**Kick-off: slim robot vacuum cleaner**

A consumer brand wants a small robot vacuum cleaner for flats with mostly hard floors, and has it made under contract. Its customers want dust and hair gone from under beds and sofas without learning an app or a map. The brand's service desk posts spare parts rather than taking robots back. Plan for 60,000 a year.

What it has to do:

- Pass under furniture with 80 mm clear, and between chair legs 350 mm apart.
- Weigh no more than 2 kg, so that it can be lifted with one hand.
- Clean a hard floor for one hour on a charge. Rated power is 18 W, the most it may draw in normal running.
- Charge within 6 hours from the brand's existing 5 V, 1 A adapter, which has a 5.5 x 2.1 mm barrel plug.
- Drive at 0.2 m/s or more, and get onto a rug 5 mm thick and off again.
- Pick up dust, hair and fine sand, including what lies against a skirting board as it runs along it.
- Hold at least 0.15 l of dirt, and be emptied without tools while it stands on the floor.
- Never drive forwards down a stair from full speed.
- Notice an obstacle met head-on anywhere across its width, pushing it with no more than 5 N.
- Obey the brand's 38 kHz infrared remote control as well as a start button.
- Meet IP20. It is used in dry rooms only.
- Let the owner replace the battery, the filter and any sweeping parts with one cross-head screwdriver.

Processes and suppliers are open.

The designer's answer:

**What the room under a sofa allows**

Height rules this design. Wheels apart, the tallest things inside are the fan and the dirt it pulls in, so I lay out the air path first and fit the rest round it.

Without a map, the robot drives until it touches something, then turns. That settles the outline. A square front would reach into corners, but at the full 350 mm width, with the axle 26 mm behind the middle, its front corners swing on √(175² + 201²) = 267 mm, beside a wall only 175 mm away. It would wedge itself. A round body 290 mm across has no corners to catch, and with the axle behind its centre, turning on the spot after a head-on touch draws the body away from the wall. The price is dirt in room corners.

**Air in a straight line**

The slot lies just ahead of the middle, the bin stands on it, and the fan sits behind the bin and blows out through the rear wall. A bin at the rear would need a dirty duct past the fan motor.

A driven roller is the usual alternative to a bare slot. With its tunnel, a 35 mm roller as wide as the bin would take about 114 x 40 x 30 mm, or 137 cm³, out of the room where I need 150 cm³ for dirt. On hard floors I use two side brushes instead. They turn at x = ±85 and reach 70 mm, which leaves a 30 mm gap between their circles. The 62 mm slot covers that gap. Behind it a TPE scraper trails 0.4 mm over the floor, with wings out to ±52 mm that guide dust inward.

The fan can't stand on edge: its scroll is 74 mm over the walls, and from the lowest floor inside to the underside of the lid recess there are 56 mm, or 64 mm if I used all of the 80. So its axis is vertical, and the motor hangs into a round boss that comes down to 3 mm above the floor. With a flat underside at 10 mm everything would rise by 7 mm, to 79 mm. I take the boss and keep the top at 72 mm.

I aim for 4 l/s. Through a slot of 62 x 11.6 mm that is 5.6 m/s, enough for dust, hair and fine sand, but not for rice or coarse grit. I estimate the losses at 560 Pa. The 54 mm closed impeller should then need about 3 mN m at 13,000 rpm, and the 370-size motor is rated at 4.

**Wheels that follow when the boss rests on a rug**

Three wheels always touch the floor, so springs look needless until the robot crosses a rug's edge. With the caster up on 5 mm, the boss touches the floor behind; on the way off, it lies on the edge while the wheels hang over the lower floor. Each wheel therefore sits on an arm that can drop 11 mm. The spring pulls with 5.2 N at 36 mm from the pivot, against 63.5 mm for the wheel, so it presses the tyre down with 3 N. At 1.5 kg and with the centre of mass about 36 mm ahead of the axle, each wheel carries 5.1 N, and the arm stays on its upper stop in normal running.

A motor in line with the wheel would reach from the wheel's inner face at x = 81 to x = 50, and the bin's wall is at 57. I put the motor at the arm's front end, where the bin is narrower, and join it to the wheel with four gear stages, 10/26, 12/34, 12/40 and 12/48, or 98:1. At 7,500 rpm the 56 mm tyre runs at 0.22 m/s.

Climbing 5 mm, a wheel lifts its load at a lever of √(28² − 23²) = 16 mm: 5.1 N x 16 mm = 0.08 N m. The drive gives 0.075 N m continuously and 0.15 at its peak, so the climb is a short overload. The axle runs in a sintered bronze bush, 8 mm in bore and 8 long, with its far end in the acetal arm lid. The gears alternate between acetal and nylon, so that no teeth run on their own plastic.

The front rests on a trailing caster. Its body is domed, 3 mm above the floor at its lowest and 10 at its nose, so it slides up a rug's edge before the 15 mm roller meets it.

On a hard floor the side brushes should need about 0.01 N m each. Flat 310-size motors through 30:1 give 0.022, with 0.05 at the peak. That is thin on a rug, so the controller switches a jammed brush off at 0.2 A.

**Feeling walls and seeing stairs**

The bumper covers the front half and floats between ledges of the shell and the chassis, with 4 mm of travel. Two springs push it forward with 0.6 N each, rising to 1.6 N. Switches on the bumper would add leads that flex at every touch, as the receiver's already does. Instead, two acetal paddles carry its movement to light barriers on the main board, which open at about half travel.

Three infrared sensors look down at the front rim, at 0 and ±64°. The front one is 35 mm ahead of the caster's contact, which it covers in 0.16 s at full speed. Just after reversing, the roller points forward and only 14 mm remain.

**Energy and leads**

I estimate 6 W for the fan, 1.1 for the wheels, 0.9 for the brushes and 0.3 for the boards: 8.3 W. Three 14500 cells in series hold 11.1 V x 0.8 Ah = 8.9 Wh. They lie flat ahead of the slot, where their weight keeps the caster loaded, with the single main board above them. All leads end in plugs on this board. Those of fan, switch and jack pass the wheels in forks on the chassis.

**Making 60,000 a year**

At this volume the housings, gears and wheels are injection moulded. That asks for even walls of about 2 mm, draft of 0.6 to 1° and cored screw bosses. Chassis, shell, lid and bumper are ABS. The bin is smoked polycarbonate, so the owner sees how full it is on opening the lid. The motor pinions are brass, turned and hobbed, because they are pressed onto knurled steel shafts. Seals and labels are cut from the roll. Motors, cells, latch, switch, jack, pins and screws are bought.

**Putting it together and taking it apart**

Wheel modules, brush drives and fan are closed as units and fitted to the chassis, then the board and its plugs. The top shell goes on with six screws from below. The bumper comes next, as its receiver is plugged in through a window in the chassis front, then its lower strip. Battery, hatch and brushes go on last, with only the labels after them, so they also come off first.

**Check against the brief**

- Height: met, 72 mm. Width: met, 291 mm over the buffer band and 310 over the brushes.
- Mass: about 1.5 kg by estimate; to be weighed.
- One hour: 8.9 Wh / 8.3 W = 64 minutes with a new pack; to be tested. An ageing pack will fall short, and this is the thinnest margin here, so a larger pack or a thriftier fan must be found before release.
- 18 W: to be tested. With both wheels at their 0.33 A limit it draws about 15 W at 11.1 V, and 17 W from a full pack if the controller holds the fan to 0.55 A. A brush jamming at the same moment would pass 18 W until it is switched off.
- Charging: 0.8 Ah at 0.2 A takes 4 hours plus the tail, and 0.6 A from the adapter; to be tested.
- Speed: met at 11.1 V, with 0.22 m/s, but missed on a nearly empty pack: 0.22 x 9 / 11.1 = 0.18 m/s at 9 V. The gearing must be faster, or the cut-off near 10 V.
- Rug: torque suffices; grip is to be tested, above all with only the caster up, when each wheel presses with about 3 N. A firm edge asks for a friction of 16/23 = 0.7; tyres that give less need a softer compound. A narrow square strip over 3 mm high can catch the rear boss, and a step too high to climb but under 14 mm stops the robot without moving the bumper. The controller must notice both from the wheel motors' current and encoders. That won't keep the push under 5 N, as a climb needs 2 x 0.08 N m / 28 mm = 5.7 N at the tyres, so the bumper's lower edge must come down to just above a rug.
- Pick-up: to be tested. Along a skirting the brushes reach 155 mm from the middle, and the body 145. How it keeps to the wall without a sensor that looks sideways has yet to be settled. In a square corner they stop about 28 mm short.
- Dirt: not shown. About 0.18 l lie under the filter, but only 0.12 l below the inlet flap, and 0.15 l would stand 5 mm over it. The usable fill is to be tested; if the flap then sticks or leaks, the bin must grow. The bin lifts out under the lid, without tools.
- Stairs: to be tested, above all just after reversing. Nothing looks down at the rear, so it may only back over floor it has just crossed, and no switch reports a hanging wheel. With reversed current at its 0.33 A limit, each wheel motor brakes with about 2.3 mN m, together equal to 16 N at the tyres. Against the 0.44 J of robot and rotors that takes about 27 mm from full speed, too far for the 14 mm, and 7 mm from half. Of the front sensor's 35 mm this leaves 8, or 0.04 s to react. A full pack's 12.6 V would use them up, so the controller must cap the speed at 0.22 m/s. After reversing it must keep to half speed until the caster has swung round, which leaves 7 mm, or 0.06 s.
- Contact force: a head-on touch trips at about 2.2 N, but at full speed the target is missed. The springs take 0.009 J of the robot's 0.036 J, so the bumper strikes its stops. The wheel motors' two rotors, about 18 g each and 17 mm across, hold another 0.4 J at 7,500 rpm, too much for any travel that fits here. The controller brakes the motors as soon as the bumper trips. From a quarter of the speed that takes 1.7 mm, within the 2 mm of travel then left, but from full speed 27 mm. So infrared sensors that look ahead must start to slow the robot at least 25 mm before it touches, down to that quarter. How many it takes to see a chair leg anywhere across the front, and how they look past the moving bumper, has still to be worked out; black and shiny furniture is to be tested. The model doesn't have these sensors. At the outer ends it rocks first; to be tested.
- Remote control: the receiver sits under a raised cap at the nose; range to be tested. The start button works a switch on the main board.
- IP20: met with the bin in, as the slot's 11.6 mm and the 12 mm ahead of each tyre stop the 12.5 mm test object. With it out, a finger can reach the fan motor's 11 V leads behind the well, but the way to the impeller is a mouth 4.5 mm high. This stays open: a wall must close the notch under the duct.
- Spares: met. The battery hatch has two screws, the scraper three and each brush one, and the filter needs no tool.

design.py (build123d, millimetres) builds the pieces and their assembly, and ends with product, the parts list, where each made piece names the folder of its shop programs. Its other words: bodies: what moves as one, the first standing still; joins: how the copies of a body hold; joints: a tree, each at 0 in the pose drawn; stops: copies that meet at the end of a range; loops: pins that close a linkage; couples: gears, screws, belts and cables; followers: pushed along until they touch; rolls: how it runs on the floor; springs: their two ends; cables: drawn only; order: each copy with the way it comes from, and how far; show: about six seconds of the product at work; along: threaded on before the wire is fixed; bends: pressed aside as the other moves; limbs: a latch, tab or flap that bends as part of its piece; yearly: how many are made in a year; spec: the ratings, loads, sizes and flows of such a product; drives: what moves each axis; tools: tool points with their payload. Part 1 of 4:

FILE: design.py
"""Slim round robot vacuum cleaner with a suction slot, two side brushes and a lift-out bin.

z is up from the floor, the nose points to -y, and the robot's left side is +x.
"""

from functools import cache
from itertools import count
from math import acos, asin, atan2, cos, degrees, hypot, pi, radians, sin, tan

from build123d import *


LEFT, RIGHT = SIDES = (1, -1)

# Mouldings and their screws
SKIN, WALL, THIN, RIB = 2.4, 2, 1.6, 1.4
DRAFT, SKIN_DRAFT = 0.6, 1
PLAY = 0.25
SCREW_D, PILOT_D, CLEAR_D, SINK_D, BOSS_D, SPIGOT_D = 2.6, 2.15, 2.9, 5.4, 6, 4.4
SMALL_D, SMALL_PILOT_D, SMALL_CLEAR_D, SMALL_SINK_D, SMALL_BOSS_D = 2.2, 1.8, 2.5, 4.6, 4.4
PRESS, PIN_PRESS, SLIP = 0.08, 0.02, 0.04
SEAM_ANGLE = 135

# Body
SHELL_R, BUMPER_R, PAN_R, LEDGE_R, SKIRT_R, DECK_R = 144, 145, 128, 137, 132, 123.5
BEVEL_R0, BEVEL_R1, BEVEL_Y = 120, 135, -18
UNDER_Z, SKIRT_Z, LEDGE_Z, SEAM_Z, FRONT_WALL_Z, RIM_Z, DECK_Z, TOP_Z = 10, 14, 16.5, 26, 48, 67, 68, 72
FLOOR_Z, CEILING_Z, ROOF_Z, SHELF_Z, APRON_Z = UNDER_Z + WALL, DECK_Z - WALL, DECK_Z - SKIN, RIM_Z - WALL - 0.2, FRONT_WALL_Z + 6
END_X, SHELL_END_Y, BUMPER_END_Y, END_SLANT = 127, 2, -5, 24
WELLS, WELL_D, WELL_Z = [(126, 19.5), (64.5, 107.5), (52, -109)], 10, 48
CUPS, CUP_D, CUP_DEPTH = [(64.5, 76.5)], 17, 4
DIMPLE_Y, DIMPLE_D, DIMPLE_DEPTH, SEAL_D = 17.5, 20, 1.2, 13.5
FAN_Y, TAIL_D, TAIL_Z = 91, 75, 3
LABEL_Y, LABEL_W, LABEL_L, FILM = 92, 57, 33, 0.1
RIM_RIB_ANGLES, FLOOR_RIBS, DECK_RIBS = (-78, -55, -35, 21, 72), (18, 40), {1: (16, 48, 84), -1: (64, 88)}
FORK_X, FORK_Y, FORK_Z = 67, 30, 41.5  # forks that carry the leads past the wheels
SWITCH_ANGLE, JACK_ANGLE, PANEL_R = 39.5, 58.5, 140.8
SWITCH_W, SWITCH_H, JACK_W, JACK_H = 21, 15, 14.5, 12
PANELS = [(SWITCH_ANGLE, SWITCH_W, SWITCH_H), (JACK_ANGLE, JACK_W, JACK_H)]
VENT_ANGLE, VENT_COLUMNS, VENT_PITCH, VENT_ROWS, VENT_RISE, VENT_Z, VENT_W, VENT_H = -7, 15, 7.2, 5, 4, 30.5, 5, 5.6

# Battery bay, suction slot and scraper
HATCH_X, HATCH_Y0, HATCH_Y1, HATCH_SCREWS, HATCH_TAB_X = 45.5, -84.5, -26, [(32, -90)], 38
BAY_X, BAY_Y0, BAY_Y1, BAY_Z = 42.5, -77, -29, 28
PACK_X, PACK_L, PACK_W, PACK_H = -7, 54, 44, 14.6  # three 14500 cells and their protection board
PACK_PLUG_X, PACK_PLUG_Y = 32, -59  # under the main board, where finger and thumb reach it beside the pack
SLOT_X, SLOT_Y0, SLOT_Y1, NOZZLE_Z = 31, -21.6, -10, 14
SCRAPER_X, SCRAPER_SCREWS, HOLDER_Z, BLADE_Z = 52, [(-45.5, -12), (0, -3), (45.5, -12)], 5.5, 8.5
LIP_Z, LIP_T, LIP_SWEEP, WING_Z = 0.4, 0.8, 28, 3  # the lip trails just over the floor, and folds back on a threshold
COVER_SEAT_Z, COVER_BOSS_Z = 12.3, 13.8

# Gears
MODULE, SHIFT, BACKLASH, PINION_TEETH, PINION_W, GEAR_PIN_D, GEAR_PIN_L = 0.5, 0.3, 0.05, 10, 5, 2, 14
MOTOR_D, MOTOR_L, FLAT_MOTOR_L, MOTOR_BOSS_D, MOTOR_HOLES, SHAFT_D, SHAFT_L = 24.4, 30.8, 18.5, 6.4, 17, 2, 8.5  # 370 and 310 cans
MOTOR_SEAT_T = 1.5  # under the heads of the M2.5 screws
PINION_BORE, PINION_LEAD, KNURL_D = 2, 0.2, 2.015  # the motors' shafts are knurled at the end

# Wheel modules
WHEEL_X, AXLE_Y, TYRE_D, TYRE_W, TYRE_BLOCKS, TREAD, RIM_D = 81, 26, 56, 17, 20, 1.2, 49
AXLE_Z = TYRE_D / 2
BEAD, TYRE_STRETCH = 0.7, 0.6
ARM_X, ARM_W, ARM_WALL, ARM_TILT, AXLE_END_R, MOTOR_END_R, ARM_EAR_ANGLE = 99, 16, 1.8, 7, 15, 13, 62
WHEEL_TEETH, STEP_TEETH, OUTPUT_TEETH = (26, 34, 40), 12, 48
WHEEL_STAGES = list(zip((PINION_TEETH, STEP_TEETH, STEP_TEETH, STEP_TEETH), (*WHEEL_TEETH, OUTPUT_TEETH)))
WHEEL_SHAFTS = [sum(MODULE * (a + b) / 2 for a, b in WHEEL_STAGES[k:]) for k in range(5)]  # motor first, from the axle
ARM_L = WHEEL_SHAFTS[0]
GEAR_Z, GEAR_W, GEAR_L, OUTPUT_W = 3, 4, 10, 5
JOURNAL_D, BUSH_D, BUSH_L, BUSH_Z, BUSH_LIP, AXLE_HEX, STUB_D = 8, 11, 8, -6, 1, 6, 5
PIVOT_Y, PIVOT_Z, PIVOT_D, PIVOT_L, PIVOT_X, LUG_W, WHEEL_DROP = -37.5, 19, 3, 34, 76.5, 3.3, 10
SPRING_X, SPRING_Z, HORN_Y, ANCHOR_Y, WHEEL_SPRING_D = 105.5, 55, -22, 38, 6
COVER_X0, COVER_X1, COVER_Y0, COVER_Y1, COVER_Y2 = 54, 116.5, -42.5, -7.5, -0.5
COVER_SCREWS = [(58.5, -37.7), (64.5, 3), (118.5, -22)]
BAY_X0, BAY_X1, BAY_X2, WHEEL_BAY_Y, ARM_BAY_Y = 78.3, 99.5, 115.7, 56.3, 43
COAMING_Z, HOOD_ROOF_Z, HOOD_R, HOOD_SCREWS = 21, 48.5, 31.5, [(72.5, 12), (72.5, 48), (107, 49)]
ENCODER_T, ENCODER_D, ENCODER_PADS_Y, TAB_X = 1, 22, 11.5, 9
MAGNET_D, MAGNET_T, MAGNET_GAP = 14, 2.5, 2  # the magnet turns close over the encoder board's Hall switch

# Caster
CASTER_Y, CASTER_WELL_D, CASTER_D, CASTER_TRAIL, ROLLER_D, ROLLER_L = -101, 40, 38, 10.5, 15, 17.4
DOME_R, DOME_Y, DOME_Z = 40, 4, 3  # its underside ramps up to the chassis at the nose, and rides over an edge
CASTER_ROOF_Z, THRUST_Z, CASTER_BOSS_Z, STEM_D, STEM_L, STEM_Z = 22, 18, 31.5, 4, 20.5, 13.2
ROLLER_PIN_D, ROLLER_PIN_L, ROLLER_THROAT = 3, 24, 2.85  # the roller pulls out with 40 N for cleaning
STEM_EDGE, GROOVE_D, GROOVE_W, GROOVE_Z = 0.3, 3.2, 0.65, CASTER_BOSS_Z + 0.4 - STEM_Z  # for an E-clip DIN 6799, which never bears on the boss in use

# Side brushes
BRUSH_X, BRUSH_Y, BRUSH_R, BRUSH_ARMS, HUB_R, BRUSH_ARM_R, BRUSH_ARM_W = 85, -68, 70, 3, 12.5, 22.5, 6.5
BRUSH_POSE = {LEFT: 97, RIGHT: 82}
DISH_R, DISH_Z, SEAT_R, SEAT_Z, HUB_Z = 28.5, 13, 14.5, 16, 6
TUFT_Z, TUFT_RAKE, TUFT_ROOT_R, TUFT_W, TUFT_T = 8.3, 15, 16, 4.4, 1.4  # free, the tips stand 7 lower than the floor lets them
BRUSH_STAGES = [(PINION_TEETH, 54), (PINION_TEETH, 56)]
BRUSH_SHAFTS = [sum(MODULE * (a + b) / 2 for a, b in BRUSH_STAGES[k:]) for k in range(3)]
BRUSH_CASE_ANGLE, BRUSH_CASE_R, BRUSH_CASE_EARS = 38, 16.4, [(-20, 0), (48.5, 0)]
TRAY_Z, SPLIT_Z, BRUSH_MOTOR_Z, BRUSH_GEAR_Z, BRUSH_HEX, BRUSH_JOURNAL_D, HUB_SEAT_Z = 20, 28, 34, 22, 5, 6, 9

# Cliff sensors
CLIFF_ANGLES, CLIFF_R, CLIFF_L, CLIFF_W = (0, 64, -64), 126, 21, 7.2
CLIFF_Z, CLIFF_SCREW_X, CLIFF_FLANGE, CLIFF_BOARD_T, CLIFF_PADS_X, BAFFLE_T, BAFFLE_Z = 24, 14.5, 1.2, 1.2, -8, 1, 11.2

# Bumper
BUMPER_TRAVEL, BUMPER_YAW, FLANGE_R, STRIP_R, STRIP_LIP = 4, 0.6, 130, 135, 2.4
STRIP_SCREW_R, STRIP_SCREW_ANGLES, STRIP_SEAT_Z = 139.3, (-72.4, -35.8, 0, 35.8, 72.4), 19
BAND_Z, BAND_H, BAND_T, BAND_ANGLE = 46, 12, 1.4, 84
NOSE_Y, NOSE_D, NOSE_Z, SCOOP_R = -133, 20.5, 66.1, 21
STOP_X, STOP_Y, RAMP_Z, CHEEK_L = 132.6, -16, 22, {-1: 1.2, 1: 2.8}  # the inner cheek of a spring's seat is short, to clear the shell
STRIP_BOSS_Z, HAND_HOLE_X = 36, 21
BUMPER_SPRING_X, BUMPER_SPRING_Y0, BUMPER_SPRING_Y1, BUMPER_SPRING_Z, BUMPER_SPRING_D = 57, -117, -126.5, 32, 6
BUMPER_WIRE, SPRING_PEG_L, PEG_T = 0.4, 4.5, 1.4
PADDLE_AT, FINGER_AT, FLAG_Y, PADDLE_Z, PADDLE_T, PADDLE_HUB_Z, FINGER_D = (24, -118), (46, -130), -97, 50, 2.5, 55, 3

# Lid and button
LID_R, LID_X, LID_GAP, LID_OPEN, LID_EDGE_Z, RECESS_Z = 67, 49, 0.8, 100, 67.1, 63
LID_PUSH, LID_STOP_Z, STRIKER_Z, LATCH_POP = 0.4, 64.6, 58.5, 3  # the lid is pushed in to free its latch
HINGE_X, HINGE_Y, HINGE_Z, NECK_W, NECK_R0, NECK_R1, KNUCKLE_R, HINGE_SLOT_W, HINGE_SLOT_Y = 37, -77, 61, 9.4, 15, 22.5, 2.75, 11, -51.5
HINGE_PIN_D, HINGE_PIN_L, SPOKE_T, BAR_T, BAR_SCREWS, LATCH_Y = 2.5, 16, 6.5, 3.5, [(22, -86)], 58
BAR_Z, LID_ROOT_Z = HINGE_Z - HINGE_PIN_D / 2 - 0.1, ROOF_Z - 1
BUTTON_Y, BUTTON_D, RING_D, BUTTON_TRAVEL = -92, 17, 20.5, 0.3
PIPE_X0, PIPE_X1, PIPE_W, PIPE_Z = 8.8, 11.2, 3.4, 38.5  # two legs of the ring lead the lamps' light up from the board

# Bin
BIN_X, BIN_FRONT_X, BIN_Y0, BIN_Y1, BIN_Y2, BIN_Z, BIN_RIM_Z, BIN_TOP_Z = 57, 49, -24, 5, 46.5, NOZZLE_Z + 2.65, 64.2, 65.5
HANDLE_X, HANDLE_Y, HANDLE_Z, HANDLE_HUB_R, RING_Y, FINGER_HOLE_D, HANDLE_NOSE_R = 34, 32.5, 62.8, 2.1, 6, 31, 23
CATCH_Y, TAB_W, TAB_END_X = 18, 24, 68
HANDLE_UP = 75  # short of upright, so that it falls flat when let go
CHIMNEY_Y, CHIMNEY_Z, FILTER_Z, OUTLET_X, OUTLET_Z0, OUTLET_Z1 = SLOT_Y1, 39, 49, 30, 53.3, 57.8
CATCH_X, CATCH_Z, CATCH_W, CATCH_T, CATCH_TIP_Z, BARB, BARB_W, BARB_H = BIN_X + 0.15, 49, 14, 1.5, 42.5, 0.8, 7, 3.5
CATCH_PLAY = 0.2  # between a barb's square face and the edge of its window
FILTER_L, FILTER_W, FILTER_H, FILTER_Y, PLEATS, FILTER_BAND = 80, 38, 8, 21.3, 26, 1.5  # 150 cm2 of paper
FRAME_T, FRAME_TOP_Z, BASKET_Z, MESH_T, FILTER_FOAM, GRIP_X = 1.2, OUTLET_Z0, 46.5, 0.2, 3, 30
NOZZLE_FOAM, DUCT_FOAM, HANDLE_PIN_L = 4, 3, 12  # soft foam, 4 kPa when squeezed by a third

# Fan
FAN_Z, SCROLL_Z, DUCT_Z0, DUCT_Z1, MOUTH_Y = 38.5, 51.8, 53.3, 59.2, 48.5
FAN_SCREWS = [(41, -15), (-36.5, -15), (-25, 30.5)]  # from the fan's axis
EYE_GAP = 0.4  # round the impeller's inlet ring
IMPELLER_D, EYE_D, BLADES, IMPELLER_Z, BLADE_Z0, BLADE_Z1 = 54, 22, 7, 43.2, 44.4, 50

# Main board
BOARD_X, BOARD_Y0, BOARD_Y1, BOARD_Z, BOARD_T, BOARD_SCREWS = 44, -113, -31, 35, 1.6, [(38, -36), (37, -108)]
BOARD_TOP_Z, PLUG_PITCH, PLUG_H, TACT_H = BOARD_Z + BOARD_T, 2, 8, 13  # JST PH
SOCKETS = {  # lead: pins, x, y, turn; the jack's empty third way keeps its plug out of its neighbours' sockets
    "battery": (3, PACK_PLUG_X, PACK_PLUG_Y, 90), "switch": (2, -12, -36, 0), "jack": (3, -23, -36, 0), "fan": (2, 10, -36, 0),
    "left wheel": (5, 39, -47.5, 270), "right wheel": (5, -39, -47.5, 90),
    "left brush": (2, 39, -87, 90), "right brush": (2, -39, -87, 90),
    "front cliff": (3, -13, -108, 0), "left cliff": (3, 39, -97.5, 90), "right cliff": (3, -39, -97.5, 90), "receiver": (3, 4, -106.7, 0),
}


# Sketches and features that the pieces share

def both(points):
    return [(side * x, y) for side in SIDES for x, y in points]


def polar(r, angle, centre=(0, 0)):
    return centre[0] + r * cos(radians(angle)), centre[1] + r * sin(radians(angle))


def lean(height, draft=DRAFT):
    return height * tan(radians(draft))


def poly(*corners):
    """A polygon; a third number at a corner is its radius."""
    points = [c[:2] for c in corners]
    if sum(a[0] * b[1] - a[1] * b[0] for a, b in zip(points, points[1:] + points[:1])) < 0:
        points.reverse()
    with BuildSketch() as sketch:
        Polygon(*points, align=None)
        for x, y, radius in (c for c in corners if len(c) > 2 and c[2]):
            fillet(sketch.vertices().sort_by_distance((x, y, 0))[0], radius)
    return sketch.sketch


def mirrored(*corners):
    """A polygon that is symmetric about the y axis, from its +x half."""
    return poly(*corners, *[(-c[0], *c[1:]) for c in reversed(corners)])


def rect(x0, x1, y0, y1, r=0):
    return poly((x0, y0, r), (x1, y0, r), (x1, y1, r), (x0, y1, r))


def discs(points, d):
    with BuildSketch() as sketch:
        with Locations(*points):
            Circle(d / 2)
    return sketch.sketch


def disc(d, x=0, y=0):
    return discs([(x, y)], d)


def hexagon(flats):
    return poly(*[polar(flats / 2 / cos(pi / 6), 60 * k) for k in range(6)])


def belt(a, ra, b, rb):
    """Two circles and what lies between their outer tangents."""
    way = degrees(atan2(b[1] - a[1], b[0] - a[0]))
    spread = degrees(acos((ra - rb) / hypot(b[0] - a[0], b[1] - a[1])))
    with BuildSketch() as sketch:
        with BuildLine():
            tail = ThreePointArc(polar(ra, way + spread, a), polar(ra, way + 180, a), polar(ra, way - spread, a))
            head = ThreePointArc(polar(rb, way - spread, b), polar(rb, way, b), polar(rb, way + spread, b))
            Line(tail @ 1, head @ 0)
            Line(head @ 1, tail @ 0)
        make_face()
    return sketch.sketch


def grown(outline, amount):
    with BuildSketch() as sketch:
        add(outline)
        if amount:
            offset(amount=amount)
    return sketch.sketch


def joined(outlines):
    with BuildSketch() as sketch:
        for outline in outlines:
            add(outline)
    return sketch.sketch


def twin(outline):
    """An outline and its mirror image on the robot's other side."""
    with BuildSketch() as sketch:
        add(outline)
        mirror(about=Plane.YZ)
    return sketch.sketch


def prism(outline, z0, z1, draft=DRAFT, on=Plane.XY):
    """The outline at z0, extruded to z1 and narrowing by the draft, on one plane or on each of a list."""
    way, solids = Vector(0, 0, z1 - z0), []
    for face in outline.faces():
        solid = Solid.extrude(face.moved(Location((0, 0, z0))), way)
        if draft:
            sides = [f for f in solid.faces() if abs(f.normal_at().Z) < 0.01]
            solid = solid.draft(sides, Plane((0, 0, z0), z_dir=way), draft)
        solids += [solid.moved(plane.location) for plane in (on if isinstance(on, list) else [on])]
    return solids


def pad(outline, z0, z1, draft=DRAFT, on=Plane.XY):
    add(prism(outline, z0, z1, draft, on))


def pocket(outline, z0, z1, draft=DRAFT, on=Plane.XY):
    add(prism(outline, z0, z1, draft, on), mode=Mode.SUBTRACT)


def trim(outline, z0, z1, draft=DRAFT, on=Plane.XY):
    add(prism(outline, z0, z1, draft, on), mode=Mode.INTERSECT)


def holes(points, d, z0, z1, on=Plane.XY):
    pocket(discs(points, d), z0, z1, 0, on)


def turned(*profile, at=((0, 0),), mode=Mode.ADD):
    """A profile of (r, z) corners, revolved about upright axes."""
    solid = Solid.revolve(poly(*profile).face().moved(Plane.XZ.location), 360, Axis.Z).rotate(Axis.Z, SEAM_ANGLE)
    add([solid.moved(Location((x, y, 0))) for x, y in at], mode=mode)


def pilots(points, z0, z1, d=PILOT_D, mode=Mode.SUBTRACT):
    """Cored holes for screws and pins, with a lead-in at z0; deep ones narrow by the draft."""
    way, depth = 1 if z1 > z0 else -1, abs(z1 - z0)
    turned((0, z0), (d / 2 + 0.3, z0), (d / 2, z0 + 0.3 * way), (d / 2 - lean(depth) * (depth > 6.5), z1), (0, z1), at=points, mode=mode)


def spigots(points, z, way=1):
    turned((0, z), (SPIGOT_D / 2, z), (SPIGOT_D / 2, z + 0.5 * way), (SPIGOT_D / 2 - 0.3, z + 0.8 * way), (0, z + 0.8 * way), at=points)


def spigot_seats(points, z, way=1):
    holes(points, SPIGOT_D + 0.2, z, z + 0.8 * way)


def gear_outline(teeth, shift):
    """Involute spur teeth, 20 degrees, the first on +x."""
    alpha, pitch_r = radians(20), MODULE * teeth / 2
    base, root, tip = pitch_r * cos(alpha), pitch_r + MODULE * (shift - 1.25), pitch_r + MODULE * (shift + 1)

    def half(r):
        roll = acos(min(base / r, 1))
        return degrees((pi / 2 + 2 * shift * tan(alpha) - BACKLASH / MODULE) / teeth + tan(alpha) - alpha - tan(roll) + roll)

    start, step, edges = max(base, root), 360 / teeth, []
    for middle in (k * step for k in range(teeth)):
        for way in (-1, 1):
            edges.append(Edge.make_three_point_arc(*[polar(r, middle + way * half(r)) for r in (start, (start + tip) / 2, tip)]))
            if root < base:
                edges.append(Edge.make_line(polar(root, middle + way * half(base)), polar(base, middle + way * half(base))))
        edges.append(Edge.make_line(polar(tip, middle - half(tip)), polar(tip, middle + half(tip))))
        edges.append(Edge.make_line(polar(root, middle + half(root)), polar(root, middle + step - half(root))))
    return Sketch([Face(Wire(edges))])


def mesh_turns(stages, output=0):
    """The turn of each shaft, motor first, at which the teeth of a train that runs along -x mesh."""
    turns = [output]
    for driver, driven in reversed(stages):
        turns.insert(0, 180 - (180 + turns[0] * driven) / driver)
    return turns


# Frames of the units

def rim_frame(angle):
    """On the rear rim: y points outward."""
    return Plane.XY.rotated((0, 0, angle))


def cliff_frame(angle):
    """At a cliff window: x points to its screw."""
    return Plane((*polar(CLIFF_R, angle - 90), 0), x_dir=(*polar(1, angle + 180 * (angle > 0)), 0), z_dir=(0, 0, 1))


def arm_frame(side):
    """On the wheel's axle: x runs along the arm to the motor, z points outward."""
    return Plane((side * ARM_X, AXLE_Y, AXLE_Z), x_dir=(0, *polar(1, 180 - ARM_TILT)), z_dir=(side, 0, 0))


def brush_frame(side):
    """On the brush's axis: x runs along the gear case to the motor."""
    x, y = polar(1, 180 + BRUSH_CASE_ANGLE)
    return Plane((side * BRUSH_X, BRUSH_Y, 0), x_dir=(side * x, y, 0), z_dir=(0, 0, 1))


def spot(frame, x, y):
    point = frame.from_local_coords((x, y, 0))
    return point.X, point.Y


def arm_edge_z(y, top, drop=0):
    """Height of the wheel arm's straight upper or lower edge at y."""
    way = 1 if top else -1
    axle_y, axle_z = polar(hypot(AXLE_Y - PIVOT_Y, AXLE_Z - PIVOT_Z), degrees(atan2(AXLE_Z - PIVOT_Z, AXLE_Y - PIVOT_Y)) - drop, (PIVOT_Y, PIVOT_Z))
    slope = way * asin((AXLE_END_R - MOTOR_END_R) / ARM_L) - radians(ARM_TILT + drop)
    return axle_z + way * AXLE_END_R / cos(slope) + (y - axle_y) * tan(slope)


def behind(end_y):
    """All that lies behind the slanted ends of the bumper or the shell."""
    y = lambda x: end_y + lean(x - END_X, END_SLANT)
    return mirrored((115, y(115)), (160, y(160)), (160, 160))


def strip_boss_frames():
    """At the bumper's screw bosses: y points inward."""
    return [rim_frame(angle) for angle in STRIP_SCREW_ANGLES]


def sided(side):
    if side == RIGHT:
        mirror(about=Plane.YZ, mode=Mode.REPLACE)


STRIP_SCREWS = [polar(STRIP_SCREW_R, a - 90) for a in STRIP_SCREW_ANGLES]
BRUSH_SCREWS = [spot(brush_frame(side), *ear) for side in SIDES for ear in BRUSH_CASE_EARS]
CLIFF_SCREWS = [spot(cliff_frame(a), CLIFF_SCREW_X, 0) for a in CLIFF_ANGLES]
FAN_POSTS = [(x, FAN_Y + y) for x, y in FAN_SCREWS]
ARM_EARS = [polar(AXLE_END_R + 2.3, 180 + way * ARM_EAR_ANGLE) for way in (1, -1)] + [(ARM_L + MOTOR_END_R + 2.3, 0)]


# Chassis and what closes it from below

def hatch_outline():
    ear_x, ear_y = HATCH_SCREWS[0]
    return mirrored((HATCH_X, HATCH_Y1, 2.5), (HATCH_X, HATCH_Y0, 2.5), (ear_x + 7.5, HATCH_Y0, 2.2), (ear_x + 7.5, ear_y - 7, 5), (ear_x - 7, ear_y - 7, 5), (ear_x - 14, HATCH_Y0, 2.2))


def cover_outline():
    plate = poly((COVER_X0, COVER_Y0, 2.5), (COVER_X1, COVER_Y0, 2.5), (COVER_X1, COVER_Y1), (BAY_X0, COVER_Y1), (BAY_X0, COVER_Y2), (COVER_X0, COVER_Y2, 2.5))
    (rear_x, rear_y), (outer_x, outer_y) = COVER_SCREWS[1:]
    return plate + belt((rear_x, rear_y - 8), 4.3, (rear_x, rear_y), 4.3) + belt((outer_x - 8, outer_y), 4.3, (outer_x, outer_y), 4.3)


def wheel_opening(more=0):
    x0, x1, x2, x3 = COVER_X0 - PLAY - more, BAY_X0 - more, BAY_X1 + more, BAY_X2 + more
    y0, y1, y2, y3 = COVER_Y0 - PLAY - more, COVER_Y2 + PLAY + more, ARM_BAY_Y + more, WHEEL_BAY_Y + more
    return poly((x0, y0, 2.75 + more), (x3, y0, 2.75 + more), (x3, y2, 1 + more), (x2, y2), (x2, y3, 1 + more), (x1, y3, 1 + more), (x1, y1), (x0, y1, 2.75 + more))


def scraper_outline(front, rear):
    """The swept band behind the slot, between two distances from the slot's rear edge."""
    def edge(d):
        knee_x, y = SLOT_X + 3 + lean(d, 19), SLOT_Y1 + 0.3 + d
        return [(SCRAPER_X, y - lean(SCRAPER_X - knee_x, 38)), (knee_x, y, 6 + d)]
    half = lambda corners: corners + [(-c[0], *c[1:]) for c in reversed(corners)]
    return poly(*half(edge(front)), *reversed(half(edge(rear))))


def bay_window():
    return rect(PACK_PLUG_X - 9, PACK_PLUG_X + 9, PACK_PLUG_Y - 16, PACK_PLUG_Y + 16, 3)


def tab_windows():
    return twin(rect(HATCH_TAB_X - 3.4, HATCH_TAB_X + 3.4, BAY_Y1 - 2, HATCH_Y1 + 3))


def label_outline(more=0):
    return rect(-LABEL_W / 2 - more, LABEL_W / 2 + more, LABEL_Y - LABEL_L / 2 - more, LABEL_Y + LABEL_L / 2 + more, 0.5 + more)


def spring_peg():
    """Seen from the side: its root is as high as the spring's end coil is wide inside."""
    half, y = BUMPER_SPRING_D / 2 - BUMPER_WIRE - 0.1, BUMPER_SPRING_Y0
    edge = (y + 1, half + 0.02), (y - 1, half), (y - SPRING_PEG_L + 1, half - 0.3), (y - SPRING_PEG_L, half - 1.3)
    return poly(*[(py, BUMPER_SPRING_Z + way * h) for way in SIDES for py, h in edge[::way]])


def brush_dishes(wall=0):
    """Round the brushes, and open toward the rim; with a wall, what they take from the room inside."""
    with BuildPart() as dishes:
        pad(twin(belt((BRUSH_X, BRUSH_Y), DISH_R + wall / 4, (2 * BRUSH_X, BRUSH_Y), DISH_R + wall / 4)), UNDER_Z + wall, DISH_Z + wall, 62)
        fillet(dishes.edges().group_by(Axis.Z)[-1], 10 + wall)
        trim(rect(-150, 150, -150, COVER_Y0 - PLAY - WALL + wall / 2) & disc(2 * (LEDGE_R - 5 * wall)), UNDER_Z, LEDGE_Z, 1)
    return dishes.part


@cache
def make_chassis():
    brushes, caster, cliffs = both([(BRUSH_X, BRUSH_Y)]), [(0, CASTER_Y)], [cliff_frame(a) for a in CLIFF_ANGLES]
    with BuildPart() as pan:
        turned((0, UNDER_Z), (BEVEL_R0, UNDER_Z), (BEVEL_R1, SKIRT_Z), (SHELL_R - 0.6, SKIRT_Z, 5), (SHELL_R - 0.3, SEAM_Z), (0, SEAM_Z))
        trim(behind(SHELL_END_Y) + (disc(2 * PAN_R - 0.8) & rect(-150, 150, BEVEL_Y - 0.5, 20)), UNDER_Z, SEAM_Z)
    with BuildPart() as front:
        turned((0, UNDER_Z), (PAN_R - 0.1, UNDER_Z, 1), (PAN_R, LEDGE_Z), (LEDGE_R, LEDGE_Z), (LEDGE_R, LEDGE_Z + WALL), (PAN_R + 0.7, LEDGE_Z + WALL), (PAN_R + 0.4, FRONT_WALL_Z), (0, FRONT_WALL_Z))
        pocket(behind(SHELL_END_Y + 1.2), FRONT_WALL_Z, 0)
        pocket(rect(-150, 150, BEVEL_Y, 20), 0, FLOOR_Z + 1, 0)  # the bevel runs on beside the wheel covers
        pocket(joined(belt((x, y - 2), 5.2, (x, y + BUMPER_TRAVEL - 1), 5.2) for x, y in STRIP_SCREWS), LEDGE_Z, LEDGE_Z + WALL, 0)
        pocket(rect(-17, 17, -150, -CLIFF_R - 5), LEDGE_Z, LEDGE_Z + WALL, 0)
    with BuildPart() as room:
        turned((0, UNDER_Z + SKIN), (BEVEL_R0 - 0.3, UNDER_Z + SKIN), (BEVEL_R1 - 0.3, SKIRT_Z + SKIN), (SHELL_R - 3.1, SKIRT_Z + SKIN, 2.6), (SHELL_R - 2.7, SEAM_Z), (SHELL_R - 2.7, 50), (0, 50))
        trim(behind(SHELL_END_Y + 2.2) + disc(2 * PAN_R - 3.4), 50, 0)

    with BuildPart() as chassis:
        add(pan.part)
        add(front.part)
        pad(rect(-14, 14, PAN_R, SHELL_R - 1.4, 0.5), 20, SKIRT_Z - 1, on=rim_frame(SWITCH_ANGLE))  # step under the switch
        add(room.part, mode=Mode.SUBTRACT)
        pocket(rect(-CLIFF_L / 2 - 3, CLIFF_SCREW_X + 4.5, -6, 6), FRONT_WALL_Z, CLIFF_Z, on=cliffs)
        pocket(rect(-HAND_HOLE_X, HAND_HOLE_X, -LEDGE_R, BOARD_Y0), FRONT_WALL_Z, SEAM_Z)  # fingers reach the receiver's plug here with the shell on

        # tail boss for the fan motor, two cups and the dimple for the seal
        turned((0, TAIL_Z), (TAIL_D / 2 - 0.4, TAIL_Z, 2), (TAIL_D / 2, FLOOR_Z + 1), (0, FLOOR_Z + 1), at=[(0, FAN_Y)])
        turned((0, TAIL_Z + WALL), (TAIL_D / 2 - 2.4, TAIL_Z + WALL, 0.8), (TAIL_D / 2 - 1.9, 18), (0, 18), at=[(0, FAN_Y)], mode=Mode.SUBTRACT)
        pocket(label_outline(1.2) - label_outline(0.2), TAIL_Z, TAIL_Z + 0.3, 0)  # the label's border
        pad(discs(both(CUPS), CUP_D + 2 * WALL), FLOOR_Z, FLOOR_Z + CUP_DEPTH, 3)
        turned((0, UNDER_Z), (CUP_D / 2 + 0.5, UNDER_Z), (CUP_D / 2, UNDER_Z + 0.5), (CUP_D / 2 - 0.2, UNDER_Z + CUP_DEPTH, 1), (0, UNDER_Z + CUP_DEPTH), at=both(CUPS), mode=Mode.SUBTRACT)
        pad(disc(DIMPLE_D + 2, 0, DIMPLE_Y), FLOOR_Z, FLOOR_Z + DIMPLE_DEPTH, 65)
        pocket(disc(DIMPLE_D, 0, DIMPLE_Y), UNDER_Z, UNDER_Z + DIMPLE_DEPTH, 65)

        # brush dishes with their seats
        add(brush_dishes(WALL))
        pad(discs(brushes, 2 * SEAT_R + 3.6), DISH_Z + WALL, SEAT_Z + WALL, 2)
        add(brush_dishes(), mode=Mode.SUBTRACT)
        pocket(discs(brushes, 2 * SEAT_R), DISH_Z, SEAT_Z, 2)
        holes(brushes, BRUSH_JOURNAL_D + 3.3, SEAT_Z, SEAT_Z + WALL)

        with BuildPart():  # battery bay, caster well, suction nozzle and cliff sensor pockets
            pad(grown(hatch_outline(), WALL) + rect(-SLOT_X - NOZZLE_FOAM, SLOT_X + NOZZLE_FOAM, HATCH_Y1, SLOT_Y1 + NOZZLE_FOAM + 0.6, 3), FLOOR_Z, NOZZLE_Z, 0)
            pad(rect(-BAY_X - WALL, BAY_X + WALL, BAY_Y0 - WALL - 0.5, BAY_Y1 + WALL, 4), NOZZLE_Z, BAY_Z + WALL, 1)
            pad(discs(caster, CASTER_WELL_D + 2 * WALL), FLOOR_Z, CASTER_ROOF_Z + WALL, 1)
            pad(discs(caster, 2 * STEM_D), CASTER_ROOF_Z + WALL, CASTER_BOSS_Z)
            pad(discs(both(HATCH_SCREWS), 11), NOZZLE_Z, COVER_BOSS_Z + THIN, 0)
            pad(discs(both(HATCH_SCREWS), BOSS_D), COVER_BOSS_Z, 22.5)
            pad(discs(SCRAPER_SCREWS, BOSS_D - 0.6), FLOOR_Z, NOZZLE_Z + 1.4, 0)
            for z in (UNDER_Z, CLIFF_Z):
                pad(rect(-CLIFF_L / 2 - 1.3, CLIFF_L / 2 + 1.3, -CLIFF_W / 2 - 1.3, CLIFF_W / 2 + 1.3, 2), LEDGE_Z + 1, z, on=cliffs)
            pad(belt((CLIFF_L / 2, 0), 2.3, (CLIFF_SCREW_X, 0), 2.3), DISH_Z + 0.5, CLIFF_Z, on=cliffs)
        with BuildPart():  # the scraper's plinth
            pad(scraper_outline(6, 14.4), UNDER_Z, HOLDER_Z + 0.5, 24)
            pocket(scraper_outline(-1, 11.4), 0, UNDER_Z, 0)
            pad(discs(SCRAPER_SCREWS, SPIGOT_D), UNDER_Z, BLADE_Z, 0)
        with BuildPart(mode=Mode.SUBTRACT):
            pad(grown(hatch_outline(), PLAY) - discs(caster, CASTER_WELL_D + 2.4), UNDER_Z, FLOOR_Z, 0)
            pad(rect(-BAY_X, BAY_X, BAY_Y0, BAY_Y1, 2), FLOOR_Z, BAY_Z, 1)
            pocket(Pos(PACK_X, 0) * twin(rect(PACK_L / 2 + 0.3, PACK_L / 2 + 0.3 + RIB, BAY_Y0 + 6, BAY_Y1 - 24)), BAY_Z, FLOOR_Z + 5)  # ribs beside the pack
            pad(bay_window(), BAY_Z + WALL, BAY_Z, 1)  # for the battery's plug
            pad(tab_windows(), FLOOR_Z, NOZZLE_Z, 0)
            pad(discs(both(HATCH_SCREWS), 8), FLOOR_Z, COVER_BOSS_Z, 0)
            pad(discs(caster, CASTER_WELL_D), UNDER_Z, CASTER_ROOF_Z, 1)
            pad(rect(-SLOT_X, SLOT_X, SLOT_Y0, SLOT_Y1, 1.2), UNDER_Z, NOZZLE_Z, 1)
            pad(rect(-CLIFF_L / 2 - 0.1, CLIFF_L / 2 + 0.1, -CLIFF_W / 2 - 0.1, CLIFF_W / 2 + 0.1, 1), CLIFF_Z, UNDER_Z - 1, on=cliffs)
        pad(discs(caster, 2 * STEM_D), CASTER_ROOF_Z, THRUST_Z)  # the stem's long bearing

        # wheel openings with their coamings
        with BuildPart():
            ties = joined(belt((x, y), BOSS_D / 2, (BAY_X0, y) if x < BAY_X0 else (x, ARM_BAY_Y), BOSS_D / 2) for x, y in HOOD_SCREWS)
            pad(twin(wheel_opening(1.9) + ties), FLOOR_Z, COAMING_Z)
            pad(discs(both(COVER_SCREWS[1:]), 11.4), FLOOR_Z, COVER_BOSS_Z + THIN, 0)
            spigots(both(HOOD_SCREWS), COAMING_Z)
        pocket(twin(wheel_opening()), UNDER_Z, COAMING_Z)
        lugs = rect(COVER_X0 - 1, COVER_SCREWS[0][0] + 3, COVER_Y0 - 1, COVER_SCREWS[0][1] + 3, 2.5) + discs(COVER_SCREWS[1:], BOSS_D)
        pad(twin(lugs), COAMING_Z, COVER_BOSS_Z)
        with BuildPart(mode=Mode.SUBTRACT):
            pad(twin(grown(cover_outline(), PLAY)), UNDER_Z - 1, FLOOR_Z, 0)
            pad(discs(both(COVER_SCREWS), 8.2), FLOOR_Z, COVER_BOSS_Z, 0)

        with BuildPart():  # screw wells for the top shell, and posts for the brush drives, the fan and the board
            well_top = WELL_Z + WALL + 1
            turned((0, FLOOR_Z + 1), (6.6, FLOOR_Z + 1), (5.4, well_top), (0, well_top), at=both(WELLS[:2]))
            pad(discs(both(WELLS[:2]), 13.2) & disc(2 * BEVEL_R0 + 10), FLOOR_Z, FLOOR_Z + 1, 0)
            turned((0, FLOOR_Z), (6.6, FLOOR_Z), (5.4, well_top), (0, well_top), at=both(WELLS[2:]))
            pad(rect(-3.6, 3.6, -PAN_R + 1.2, -PAN_R + 6), FLOOR_Z, FRONT_WALL_Z - 1, on=[rim_frame(degrees(atan2(x, -y))) for x, y in both(WELLS[2:])])
            pad(discs(BRUSH_SCREWS[0::2], BOSS_D), DISH_Z + WALL, SPLIT_Z - WALL)
            pad(discs(BRUSH_SCREWS[1::2], BOSS_D), FLOOR_Z, SPLIT_Z - WALL)
            pad(discs(FAN_POSTS, BOSS_D + 0.2), FLOOR_Z, FAN_Z)
            spigots(FAN_POSTS, FAN_Z)
            pad(discs(both(BOARD_SCREWS[:1]), BOSS_D), BAY_Z + WALL, BOARD_Z)
            pad(discs(both(BOARD_SCREWS[1:]), BOSS_D + 0.2), FLOOR_Z, BOARD_Z)
            pad(rect(-RIB / 2, RIB / 2, BUTTON_Y + 5, BAY_Y0 - 1), CASTER_ROOF_Z + WALL, BOARD_Z)

        with BuildPart():  # floor ribs, ribs that centre the shell, and forks for the leads, the switch and the jack
            pad(twin(rect(48, 48 + RIB, BIN_Y2 + 4, 100) + rect(48, BAY_X0 - 1, BIN_Y2 + 8, BIN_Y2 + 8 + RIB)), FLOOR_Z, FLOOR_Z + 5)
            pad(twin(joined(rect(x - RIB / 2, x + RIB / 2, 0, BIN_Y2) for x in FLOOR_RIBS)), FLOOR_Z, BIN_Z - 0.6)
            pad(rect(-RIB / 2, RIB / 2, BEVEL_R1 + 1, SHELL_R - SKIN - 0.1), SKIRT_Z + 1.8, SEAM_Z + 4, on=[rim_frame(a) for a in RIM_RIB_ANGLES])
            pad(twin(rect(FORK_X - 5.6, FORK_X + 5.6, FORK_Y - 1, FORK_Y + 1)), FLOOR_Z, FORK_Z + 9)
            pad(twin(rect(FORK_X - 0.9, FORK_X + 0.9, FORK_Y - 6, FORK_Y + 6)), FLOOR_Z, FORK_Z - 4)
            pocket(twin(rect(FORK_X - 3.4, FORK_X + 3.4, FORK_Y - 2, FORK_Y + 2)), FORK_Z + 9, FORK_Z)
            for (angle, width, height), notch in zip(PANELS, (19.2, 9.2)):
                pad(rect(-width / 2 - 1.5, width / 2 + 1.5, PANEL_R - 2, PANEL_R + 0.1), SKIRT_Z + 1.8, SEAM_Z + height, on=rim_frame(angle))
                pad(rect(-width / 2 - 1.3, width / 2 + 1.3, PANEL_R - 1, PANEL_R + 1.3), SKIRT_Z + 3, SEAM_Z, on=rim_frame(angle))
                pad(twin(rect(width / 2 + 0.2, width / 2 + 1.9, PANEL_R - 9, PANEL_R - 1)), SKIRT_Z + 0.6, SEAM_Z + height - 1, on=rim_frame(angle))
                pocket(rect(-notch / 2 - 0.15, notch / 2 + 0.15, PANEL_R - 3, PANEL_R + 0.6), SEAM_Z + height, SEAM_Z + 1, on=rim_frame(angle))

        with BuildPart():  # the bumper's stops and guides, and the pegs that grip its springs
            ledge, inner, guide = LEDGE_Z + WALL, PAN_R - 2, STOP_X - 0.2
            pad(twin(poly((inner, STOP_Y - WALL), (STOP_X + 3, STOP_Y - WALL), (STOP_X + 3, STOP_Y), (guide, STOP_Y), (guide, STOP_Y + 8), (guide - 1.8, STOP_Y + 8), (guide - 1.8, STOP_Y), (inner, STOP_Y))), ledge, 40)
            rib = lambda x, y: rect(x - RIB / 2, x + RIB / 2, y, -(PAN_R ** 2 - x ** 2) ** 0.5 + 1.3)
            end_y = BUMPER_SPRING_Y1 + BUMPER_TRAVEL - lean(RIM_Z - WALL - ledge)  # the bumper's cheeks strike these
            pad(twin(joined(rib(BUMPER_SPRING_X + way * (BUMPER_SPRING_D + RIB + 0.4) / 2, end_y + length) for way, length in CHEEK_L.items())), ledge, BUMPER_SPRING_Z + 4)
            pad(twin(rib(BUMPER_SPRING_X, BUMPER_SPRING_Y0 + lean(BUMPER_SPRING_Z - ledge) - 0.15)), ledge, BUMPER_SPRING_Z + 5)
            for side in SIDES:
                pad(spring_peg(), side * (BUMPER_SPRING_X - PEG_T / 2), side * (BUMPER_SPRING_X + PEG_T / 2), 0, on=Plane.YZ)

        with BuildPart(mode=Mode.SUBTRACT):  # cored holes
            turned((0, UNDER_Z), (WELL_D / 2 + 0.7, UNDER_Z), (WELL_D / 2, UNDER_Z + 0.7), (WELL_D / 2 - 1.2, WELL_Z), (CLEAR_D / 2, WELL_Z), (CLEAR_D / 2, WELL_Z + WALL), (BOSS_D / 2 + 0.1, WELL_Z + WALL),
                   (BOSS_D / 2 + 0.6, well_top), (0, well_top), at=both(WELLS))
            pilots(caster, CASTER_BOSS_Z, THRUST_Z, STEM_D + 0.1 + 2 * lean(CASTER_BOSS_Z - THRUST_Z), Mode.ADD)
            pilots(CLIFF_SCREWS, CLIFF_Z, DISH_Z + WALL, SMALL_PILOT_D, Mode.ADD)
            for points, z0, z1 in ((both(HATCH_SCREWS), COVER_BOSS_Z, 21.2), (SCRAPER_SCREWS, BLADE_Z, NOZZLE_Z + 0.4), (both(COVER_SCREWS), COVER_BOSS_Z, COAMING_Z), (both(HOOD_SCREWS), COAMING_Z + 0.8, FLOOR_Z),
                                   (BRUSH_SCREWS, SPLIT_Z - WALL, DISH_Z + WALL), (FAN_POSTS, FAN_Z + 0.8, FAN_Z - 22), (both(BOARD_SCREWS[:1]), BOARD_Z, BAY_Z), (both(BOARD_SCREWS[1:]), BOARD_Z, FLOOR_Z + 1)):
                pilots(points, z0, z1, mode=Mode.ADD)
    return chassis.part


def sunk_screws(points):
    """Bosses on a bottom cover in which the screw heads lie flush."""
    pad(discs(points, 7.7), FLOOR_Z, COVER_BOSS_Z, 0)
    holes(points, SINK_D, UNDER_Z, COVER_SEAT_Z)
    holes(points, CLEAR_D, COVER_SEAT_Z, COVER_BOSS_Z)


@cache
def make_battery_hatch():
    with BuildPart() as hatch:
        pad(hatch_outline() - disc(CASTER_WELL_D + 2.9, 0, CASTER_Y), FLOOR_Z, UNDER_Z, 2)
        sunk_screws(both(HATCH_SCREWS))
        pad(twin(rect(HATCH_TAB_X - 3, HATCH_TAB_X + 3, HATCH_Y1 - 2, HATCH_Y1 + 1.6)), FLOOR_Z, FLOOR_Z + 1.5, 0)  # tabs
    return hatch.part


@cache
def make_scraper_holder():
    with BuildPart() as holder:
        pad(scraper_outline(1.2, 11.2), BLADE_Z, HOLDER_Z, 2)
        holes(SCRAPER_SCREWS, SINK_D, HOLDER_Z, BLADE_Z - 1.2)
        holes(SCRAPER_SCREWS, CLEAR_D, HOLDER_Z, BLADE_Z)
    return holder.part


def scraper_lip():
    """Seen from the side: upright before the holder, and swept back below it."""
    y, sweep = SLOT_Y1 + 0.3, lean(HOLDER_Z - LIP_Z, LIP_SWEEP)
    return poly((y, BLADE_Z), (y + 0.1, HOLDER_Z, 2), (y + 0.2 + sweep, LIP_Z), (y + 0.2 + sweep + LIP_T, LIP_Z), (y + 0.2 + LIP_T, HOLDER_Z, 1.2), (y + 1.1, BLADE_Z))


@cache
def make_scraper():
    with BuildPart() as scraper:
        pad(scraper_outline(0, 11.2), UNDER_Z, BLADE_Z, 0)
        pad(scraper_outline(0, 1.1) & twin(rect(SLOT_X + 1.5, SCRAPER_X, -40, 0)), BLADE_Z, WING_Z, 1)
        wing = poly((SLOT_X + 3, WING_Z), (SCRAPER_X + 1, HOLDER_Z), (SCRAPER_X + 1, 0), (SLOT_X + 3, 0))  # the wings rise over the brushes
        pocket(twin(wing), 0, 40, 0, on=Plane.XZ)
        pad(scraper_lip(), -SLOT_X, SLOT_X, 0, on=Plane.YZ)
        holes(SCRAPER_SCREWS, SPIGOT_D + 0.2, BLADE_Z, UNDER_Z)
    return scraper.part


@cache
def make_label():
    with BuildPart() as label:
        pad(rect(-LABEL_W / 2, LABEL_W / 2, -LABEL_L / 2, LABEL_L / 2, 0.5), 0, FILM, 0)
    return label.part


@cache
def make_seal():
    with BuildPart() as seal:
        pad(disc(SEAL_D), 0, FILM, 0)
    return seal.part


@cache
def make_battery_pad():
    with BuildPart() as foam:
        pad(rect(-20, 20, -15, 15, 2), 0, 2, 0)
    return foam.part


# Top shell, lid and button

def stadium(r):
    return belt((-LID_X, 0), r, (LID_X, 0), r)


def bin_outline(more=0):
    return grown(mirrored((BIN_FRONT_X, BIN_Y0, 5), (BIN_FRONT_X, BIN_Y1, 3.9), (BIN_X, BIN_Y1, 3.9), (BIN_X, BIN_Y2, 5)), more) if more < 3 else \
        mirrored((BIN_FRONT_X + more, BIN_Y0 - more + 1, 3), (BIN_FRONT_X + more, BIN_Y1 - more, 1.5), (BIN_X + more + 1, BIN_Y1 - more, 3), (BIN_X + more + 1, BIN_Y2 + more - 1, 5))


def catch_bays(more=0):
    """Room in the bin well for the cover's two catches."""
    x, half = CATCH_X + 4.2 + more, CATCH_W / 2 + 1.2 + more
    return rect(-x, x, CATCH_Y - half, CATCH_Y + half, 1.5 + more)


def vent_plane():
    """Upright, square to the middle of the vents: x runs to the right as seen from behind, z points outward."""
    return Plane((0, 0, 0), x_dir=(*polar(-1, VENT_ANGLE), 0), z_dir=(*polar(1, VENT_ANGLE + 90), 0))


def vents(blind):
    """Staggered triangles; those at the sides and the top of the field are blind."""
    half, triangles = VENT_COLUMNS // 2, []
    for column in range(-half - 1, half + 2):
        for row in range((column + half + 1) % 2, VENT_ROWS + 1, 2):
            if blind == (abs(column) > half or row == VENT_ROWS):
                x, z = column * VENT_PITCH, VENT_Z + row * VENT_RISE
                triangles.append(poly((x - VENT_W / 2, z), (x + VENT_W / 2, z - VENT_H / 2), (x + VENT_W / 2, z + VENT_H / 2)))
    return Sketch([t.face() for t in triangles])


def shell_r(z, inward=0):
    return SHELL_R - inward - lean(z - SEAM_Z, SKIN_DRAFT)

def hinge_slots():
    return twin(rect(HINGE_X - HINGE_SLOT_W / 2, HINGE_X + HINGE_SLOT_W / 2, -LID_R - LID_GAP - 3, HINGE_SLOT_Y))


def panel_notch(width):
    return rect(-width / 2 - 0.5, width / 2 + 0.5, PANEL_R - 2, SHELL_R + 2)


def duct_notch():
    return rect(-OUTLET_X - 6, OUTLET_X + 6, BIN_Y2 - 4, BIN_Y2 + 5)


def nose_notch():
    return rect(-6, 6, -SKIRT_R - 2, NOSE_Y + 9, 1)


@cache
def make_top_shell():
    with BuildPart() as rear:
        turned((0, DECK_Z), (DECK_R, DECK_Z, 2), (DECK_R + 2.5, RIM_Z - 0.8), (FLANGE_R - 2, RIM_Z - 0.8), (FLANGE_R, RIM_Z), (shell_r(RIM_Z - 0.4), RIM_Z - 0.4, 2.5), (SHELL_R, SEAM_Z), (0, SEAM_Z))
        trim(behind(SHELL_END_Y), SEAM_Z, TOP_Z, SKIN_DRAFT)
    with BuildPart() as rear_room:
        rim_z = RIM_Z - SKIN
        turned((0, ROOF_Z), (DECK_R - 0.6, ROOF_Z), (DECK_R + 1.9, rim_z - 0.8), (FLANGE_R - 1.6, rim_z - 0.8), (FLANGE_R, rim_z), (shell_r(rim_z - 0.4, SKIN), rim_z - 0.4, 0.8), (shell_r(20, SKIN), 20), (0, 20))
        trim(behind(SHELL_END_Y + 2.2), SEAM_Z, TOP_Z, SKIN_DRAFT)
    with BuildPart() as skin:
        turned((shell_r(SEAM_Z, 0.6), SEAM_Z), (150, SEAM_Z), (150, 60), (shell_r(60, 0.6), 60))
        trim(vents(True), 100, 150, 0, on=vent_plane())

    with BuildPart() as shell:
        turned((0, DECK_Z), (DECK_R, DECK_Z, 2), (DECK_R + 2, SHELF_Z), (SKIRT_R - 0.2, SHELF_Z, 0.6), (SKIRT_R, APRON_Z), (0, APRON_Z))
        add(rear.part)
        turned((0, ROOF_Z), (DECK_R - 1.2, ROOF_Z), (DECK_R + 0.8, SHELF_Z - WALL), (SKIRT_R - 2.1, SHELF_Z - WALL), (SKIRT_R - 1.3, 20), (0, 20), mode=Mode.SUBTRACT)
        add(rear_room.part, mode=Mode.SUBTRACT)

        # scoop round the nose cap
        with BuildPart():
            pad(disc(37, 0, NOSE_Y), CEILING_Z, SHELF_Z - WALL, 25)
            trim(disc(2 * DECK_R + 2), SEAM_Z, TOP_Z, 0)
        pocket(disc(33.6, 0, NOSE_Y), DECK_Z, SHELF_Z, 25)
        pocket(nose_notch(), SHELF_Z, SEAM_Z, 0)  # for the receiver's lead

        # lid recess and bin well
        pad(stadium(LID_R + 2.6), CEILING_Z, LID_STOP_Z - THIN, 3)
        pad(stadium(LID_R - 0.4), LID_STOP_Z - THIN, RECESS_Z - WALL, 49)
        pocket(stadium(LID_R + LID_GAP), DECK_Z, LID_STOP_Z, 0)
        pocket(stadium(LID_R + LID_GAP + 0.3), DECK_Z, DECK_Z - 0.3, 45)  # the lid's edge swings past here
        pocket(stadium(LID_R - 1.8), LID_STOP_Z, RECESS_Z, 49)
        pad(bin_outline(0.4 + SKIN) + catch_bays(WALL), RECESS_Z - WALL, BIN_Z + 2, SKIN_DRAFT)
        pocket((bin_outline(0.5) + catch_bays()) & rect(-70, 70, BIN_Y0 - 0.1, 70), RECESS_Z, BIN_Z, SKIN_DRAFT)  # the front wall holds the bin against the duct's gasket
        pocket(duct_notch(), BIN_Z, RECESS_Z - WALL)  # for the fan's duct
        pocket(hinge_slots(), RECESS_Z - WALL, CEILING_Z, 0)
        holes([(0, BUTTON_Y)], RING_D + 0.2, CEILING_Z, DECK_Z)
        holes([(0, BUTTON_Y)], RING_D + 3, ROOF_Z, CEILING_Z)
        pocket(rect(-4.1, 4.1, LATCH_Y - 3.1, LATCH_Y + 3.1), RECESS_Z - WALL, RECESS_Z, 0)

        # vents, and notches for the switch and the jack
        pocket(vents(False), 100, 150, 0, on=vent_plane())
        add(skin.part, mode=Mode.SUBTRACT)
        for angle, width, height in PANELS:
            pocket(panel_notch(width), SEAM_Z, SEAM_Z + height + 0.1, 1, on=rim_frame(angle))

        # ribs, bosses and hinge forks
        ribs = joined(rect(x - 0.6, x + 0.6, 0, way * DECK_R) for way, xs in DECK_RIBS.items() for x in xs)
        pad((twin(ribs) & disc(2 * DECK_R - 4)) - stadium(LID_R + 1.6), CEILING_Z, LID_STOP_Z - THIN + 0.1)
        pad(discs(both(WELLS), BOSS_D + 0.2), CEILING_Z + 0.05, WELL_Z + WALL)
        pilots(both(WELLS), WELL_Z + WALL, CEILING_Z - 2)
        pad(discs(both(BAR_SCREWS), BOSS_D), CEILING_Z, BAR_Z)
        spigots(both(BAR_SCREWS), BAR_Z, -1)
        pilots(both(BAR_SCREWS), BAR_Z - 0.8, CEILING_Z)
        pad(discs(both([PADDLE_AT]), 6.6), CEILING_Z + 0.3, PADDLE_HUB_Z + 0.2)
        pad(discs(both([PADDLE_AT]), 2 * SCREW_D), PADDLE_HUB_Z + 0.2, PADDLE_Z)
        pilots(both([PADDLE_AT]), PADDLE_Z, CEILING_Z - 2)
        rest_x, rest_y = PADDLE_AT[0] + 1.65, PADDLE_AT[1] + 10  # turned back against this rib, a paddle's fork lies under the bumper's finger
        pad(twin(rect(rest_x, rest_x + RIB, rest_y - 2, rest_y + 2)), CEILING_Z, PADDLE_Z)
        forks = joined(rect(HINGE_X + way * (NECK_W / 2 + 1.4) - 1.1, HINGE_X + way * (NECK_W / 2 + 1.4) + 1.1, HINGE_Y - 3.6, HINGE_Y + 3.6) for way in SIDES)
        pad(twin(forks), CEILING_Z, BAR_Z)
        notch = disc(HINGE_PIN_D + 0.2, HINGE_Y, HINGE_Z) + poly(*[(HINGE_Y + way * (HINGE_PIN_D / 2 + w), z) for way, w, z in ((1, 0.1, HINGE_Z), (-1, 0.1, HINGE_Z), (-1, 0.2, BAR_Z), (1, 0.2, BAR_Z))])
        pocket(notch, -50, 50, 0, on=Plane.YZ)
    return shell.part


SPOKE_ANGLE = degrees(atan2(CEILING_Z - HINGE_Z, -LID_R - LID_GAP - HINGE_Y) - asin(KNUCKLE_R / hypot(CEILING_Z - HINGE_Z, LID_R + LID_GAP + HINGE_Y))) - LID_OPEN


def gooseneck(inward=0, start=0):
    """Seen along the hinge; when the lid is open its spoke bears on the deck's edge."""
    low, high, top = KNUCKLE_R - SPOKE_T + inward, KNUCKLE_R - inward, LID_ROOT_Z - HINGE_Z + (-0.3 if inward else 0.5)
    spoke = Rot(Z=SPOKE_ANGLE) * rect(start, NECK_R0 + SPOKE_T / 2, low, high)
    sector = (Rot(Z=SPOKE_ANGLE) * rect(0, 60, low, 60)) + rect(12, 60, -10, top)
    arc = (disc(2 * (NECK_R1 - inward)) - disc(2 * (NECK_R0 + inward))) & sector & rect(-60, 60, -60, top)
    with BuildSketch() as neck:
        add(arc + spoke)
        corner = polar(NECK_R0 + inward, SPOKE_ANGLE + degrees(asin(high / (NECK_R0 + inward))))
        fillet(neck.vertices().sort_by_distance((*corner, 0))[0], 3 + inward)
    return Pos(HINGE_Y, HINGE_Z) * neck.sketch


def beside_neck(side, x):
    """Seen from the front: what lies between a gooseneck's drafted inner face and x."""
    inner, low = HINGE_X - NECK_W / 2, HINGE_Z - NECK_R1 - 5
    return poly((side * inner, LID_ROOT_Z), (side * x, LID_ROOT_Z), (side * x, low), (side * (inner + lean(LID_ROOT_Z - low)), low))


@cache
def make_lid():
    with BuildPart() as lid:
        pad(stadium(LID_R), LID_EDGE_Z, ROOF_Z, 32)
        pad(stadium(LID_R), LID_EDGE_Z, DECK_Z - 0.3, 0)
        pad(stadium(LID_R), DECK_Z - 0.3, DECK_Z, 30)
        field_z = BIN_TOP_Z + 0.4
        pocket(stadium(LID_R - 3.4) & rect(-150, 150, HINGE_SLOT_Y + 1, LID_R), ROOF_Z, field_z, 30)
        # it holds the bin's front down on the nozzle's gasket, and stands back over the rest for the latch's stroke
        pocket(rect(-BIN_X - 6, BIN_X + 6, BIN_Y0 + 1, BIN_Y2 + 4, 3), field_z, DECK_Z - THIN, 60)
        pad(twin(rect(HINGE_X - 10, HINGE_X + 10, 3.5 - LID_R, HINGE_SLOT_Y + 9, 3)), field_z, LID_ROOT_Z, 45)  # spreads the hinges' load
        for side in SIDES:
            inner, outer = side * (HINGE_X - NECK_W / 2), side * (HINGE_X + NECK_W / 2)
            pad(gooseneck() + disc(SPOKE_T, *polar(SPOKE_T / 2 - KNUCKLE_R, SPOKE_ANGLE - 90, (HINGE_Y, HINGE_Z))), inner, outer, on=Plane.YZ)
            pocket(gooseneck(2.4, 4), outer, inner + side * 3, on=Plane.YZ)  # cored out from the side
            pocket(beside_neck(side, 20), 0, 100, 0, on=Plane.XZ)
        holes([(HINGE_Y, HINGE_Z)], HINGE_PIN_D - PIN_PRESS, -50, 50, on=Plane.YZ)
        striker = mirrored((1.2, field_z), (1.1, STRIKER_Z + 2), (1.35, STRIKER_Z + 1.6), (0.7, STRIKER_Z))
        with BuildPart():
            pad(striker, -LATCH_Y - 2, -LATCH_Y + 2, 0, on=Plane.XZ)
            trim(rect(-5, 5, LATCH_Y - 1.6, LATCH_Y + 1.6), field_z, STRIKER_Z - 1)
    return lid.part


def light_pipes(more=0):
    return twin(rect(PIPE_X0 - more, PIPE_X1 + more, BUTTON_Y - PIPE_W / 2 - more, BUTTON_Y + PIPE_W / 2 + more))


@cache
def make_hinge_bar():
    with BuildPart() as bar:
        x0, x1, y0, y1 = HINGE_X - NECK_W / 2 - 0.6, HINGE_X + NECK_W / 2 + 0.6, HINGE_Y - 5, HINGE_Y + 3.6
        pad(mirrored((12, BUTTON_Y - 13, 3), (20, y0 - 9, 3), (x1 + 4.3, y0 - 6, 2), (x1 + 4.3, y1, 1), (x1, y1), (x1, y0, 1), (x0, y0, 1), (x0, y1)), BAR_Z, BAR_Z - BAR_T, 2)
        pad(disc(8, 0, BUTTON_Y), BAR_Z - BAR_T, BAR_Z - 5.4, 2)
        pilots([(0, BUTTON_Y)], BAR_Z, BAR_Z - 5.4, 4.3)
        pocket(light_pipes(0.3), BAR_Z - BAR_T, BAR_Z)
        holes(both(BAR_SCREWS), CLEAR_D, BAR_Z - BAR_T, BAR_Z)
        spigot_seats(both(BAR_SCREWS), BAR_Z, -1)
    return bar.part


@cache
def make_button_ring():
    with BuildPart() as ring:
        r0, r1 = BUTTON_D / 2 + 0.2, RING_D / 2
        turned((r0, DECK_Z), (r1 - 0.05, DECK_Z), (r1, CEILING_Z), (r1 + 1.2, CEILING_Z), (r1 + 1.3, BAR_Z), (r0 + 1.4, BAR_Z), (r0 + 1.3, CEILING_Z - 1.2), (r0, CEILING_Z - 1.2))
        pad(Pos(0, -BUTTON_Y) * light_pipes(), CEILING_Z - 1.2, PIPE_Z)
    return ring.part
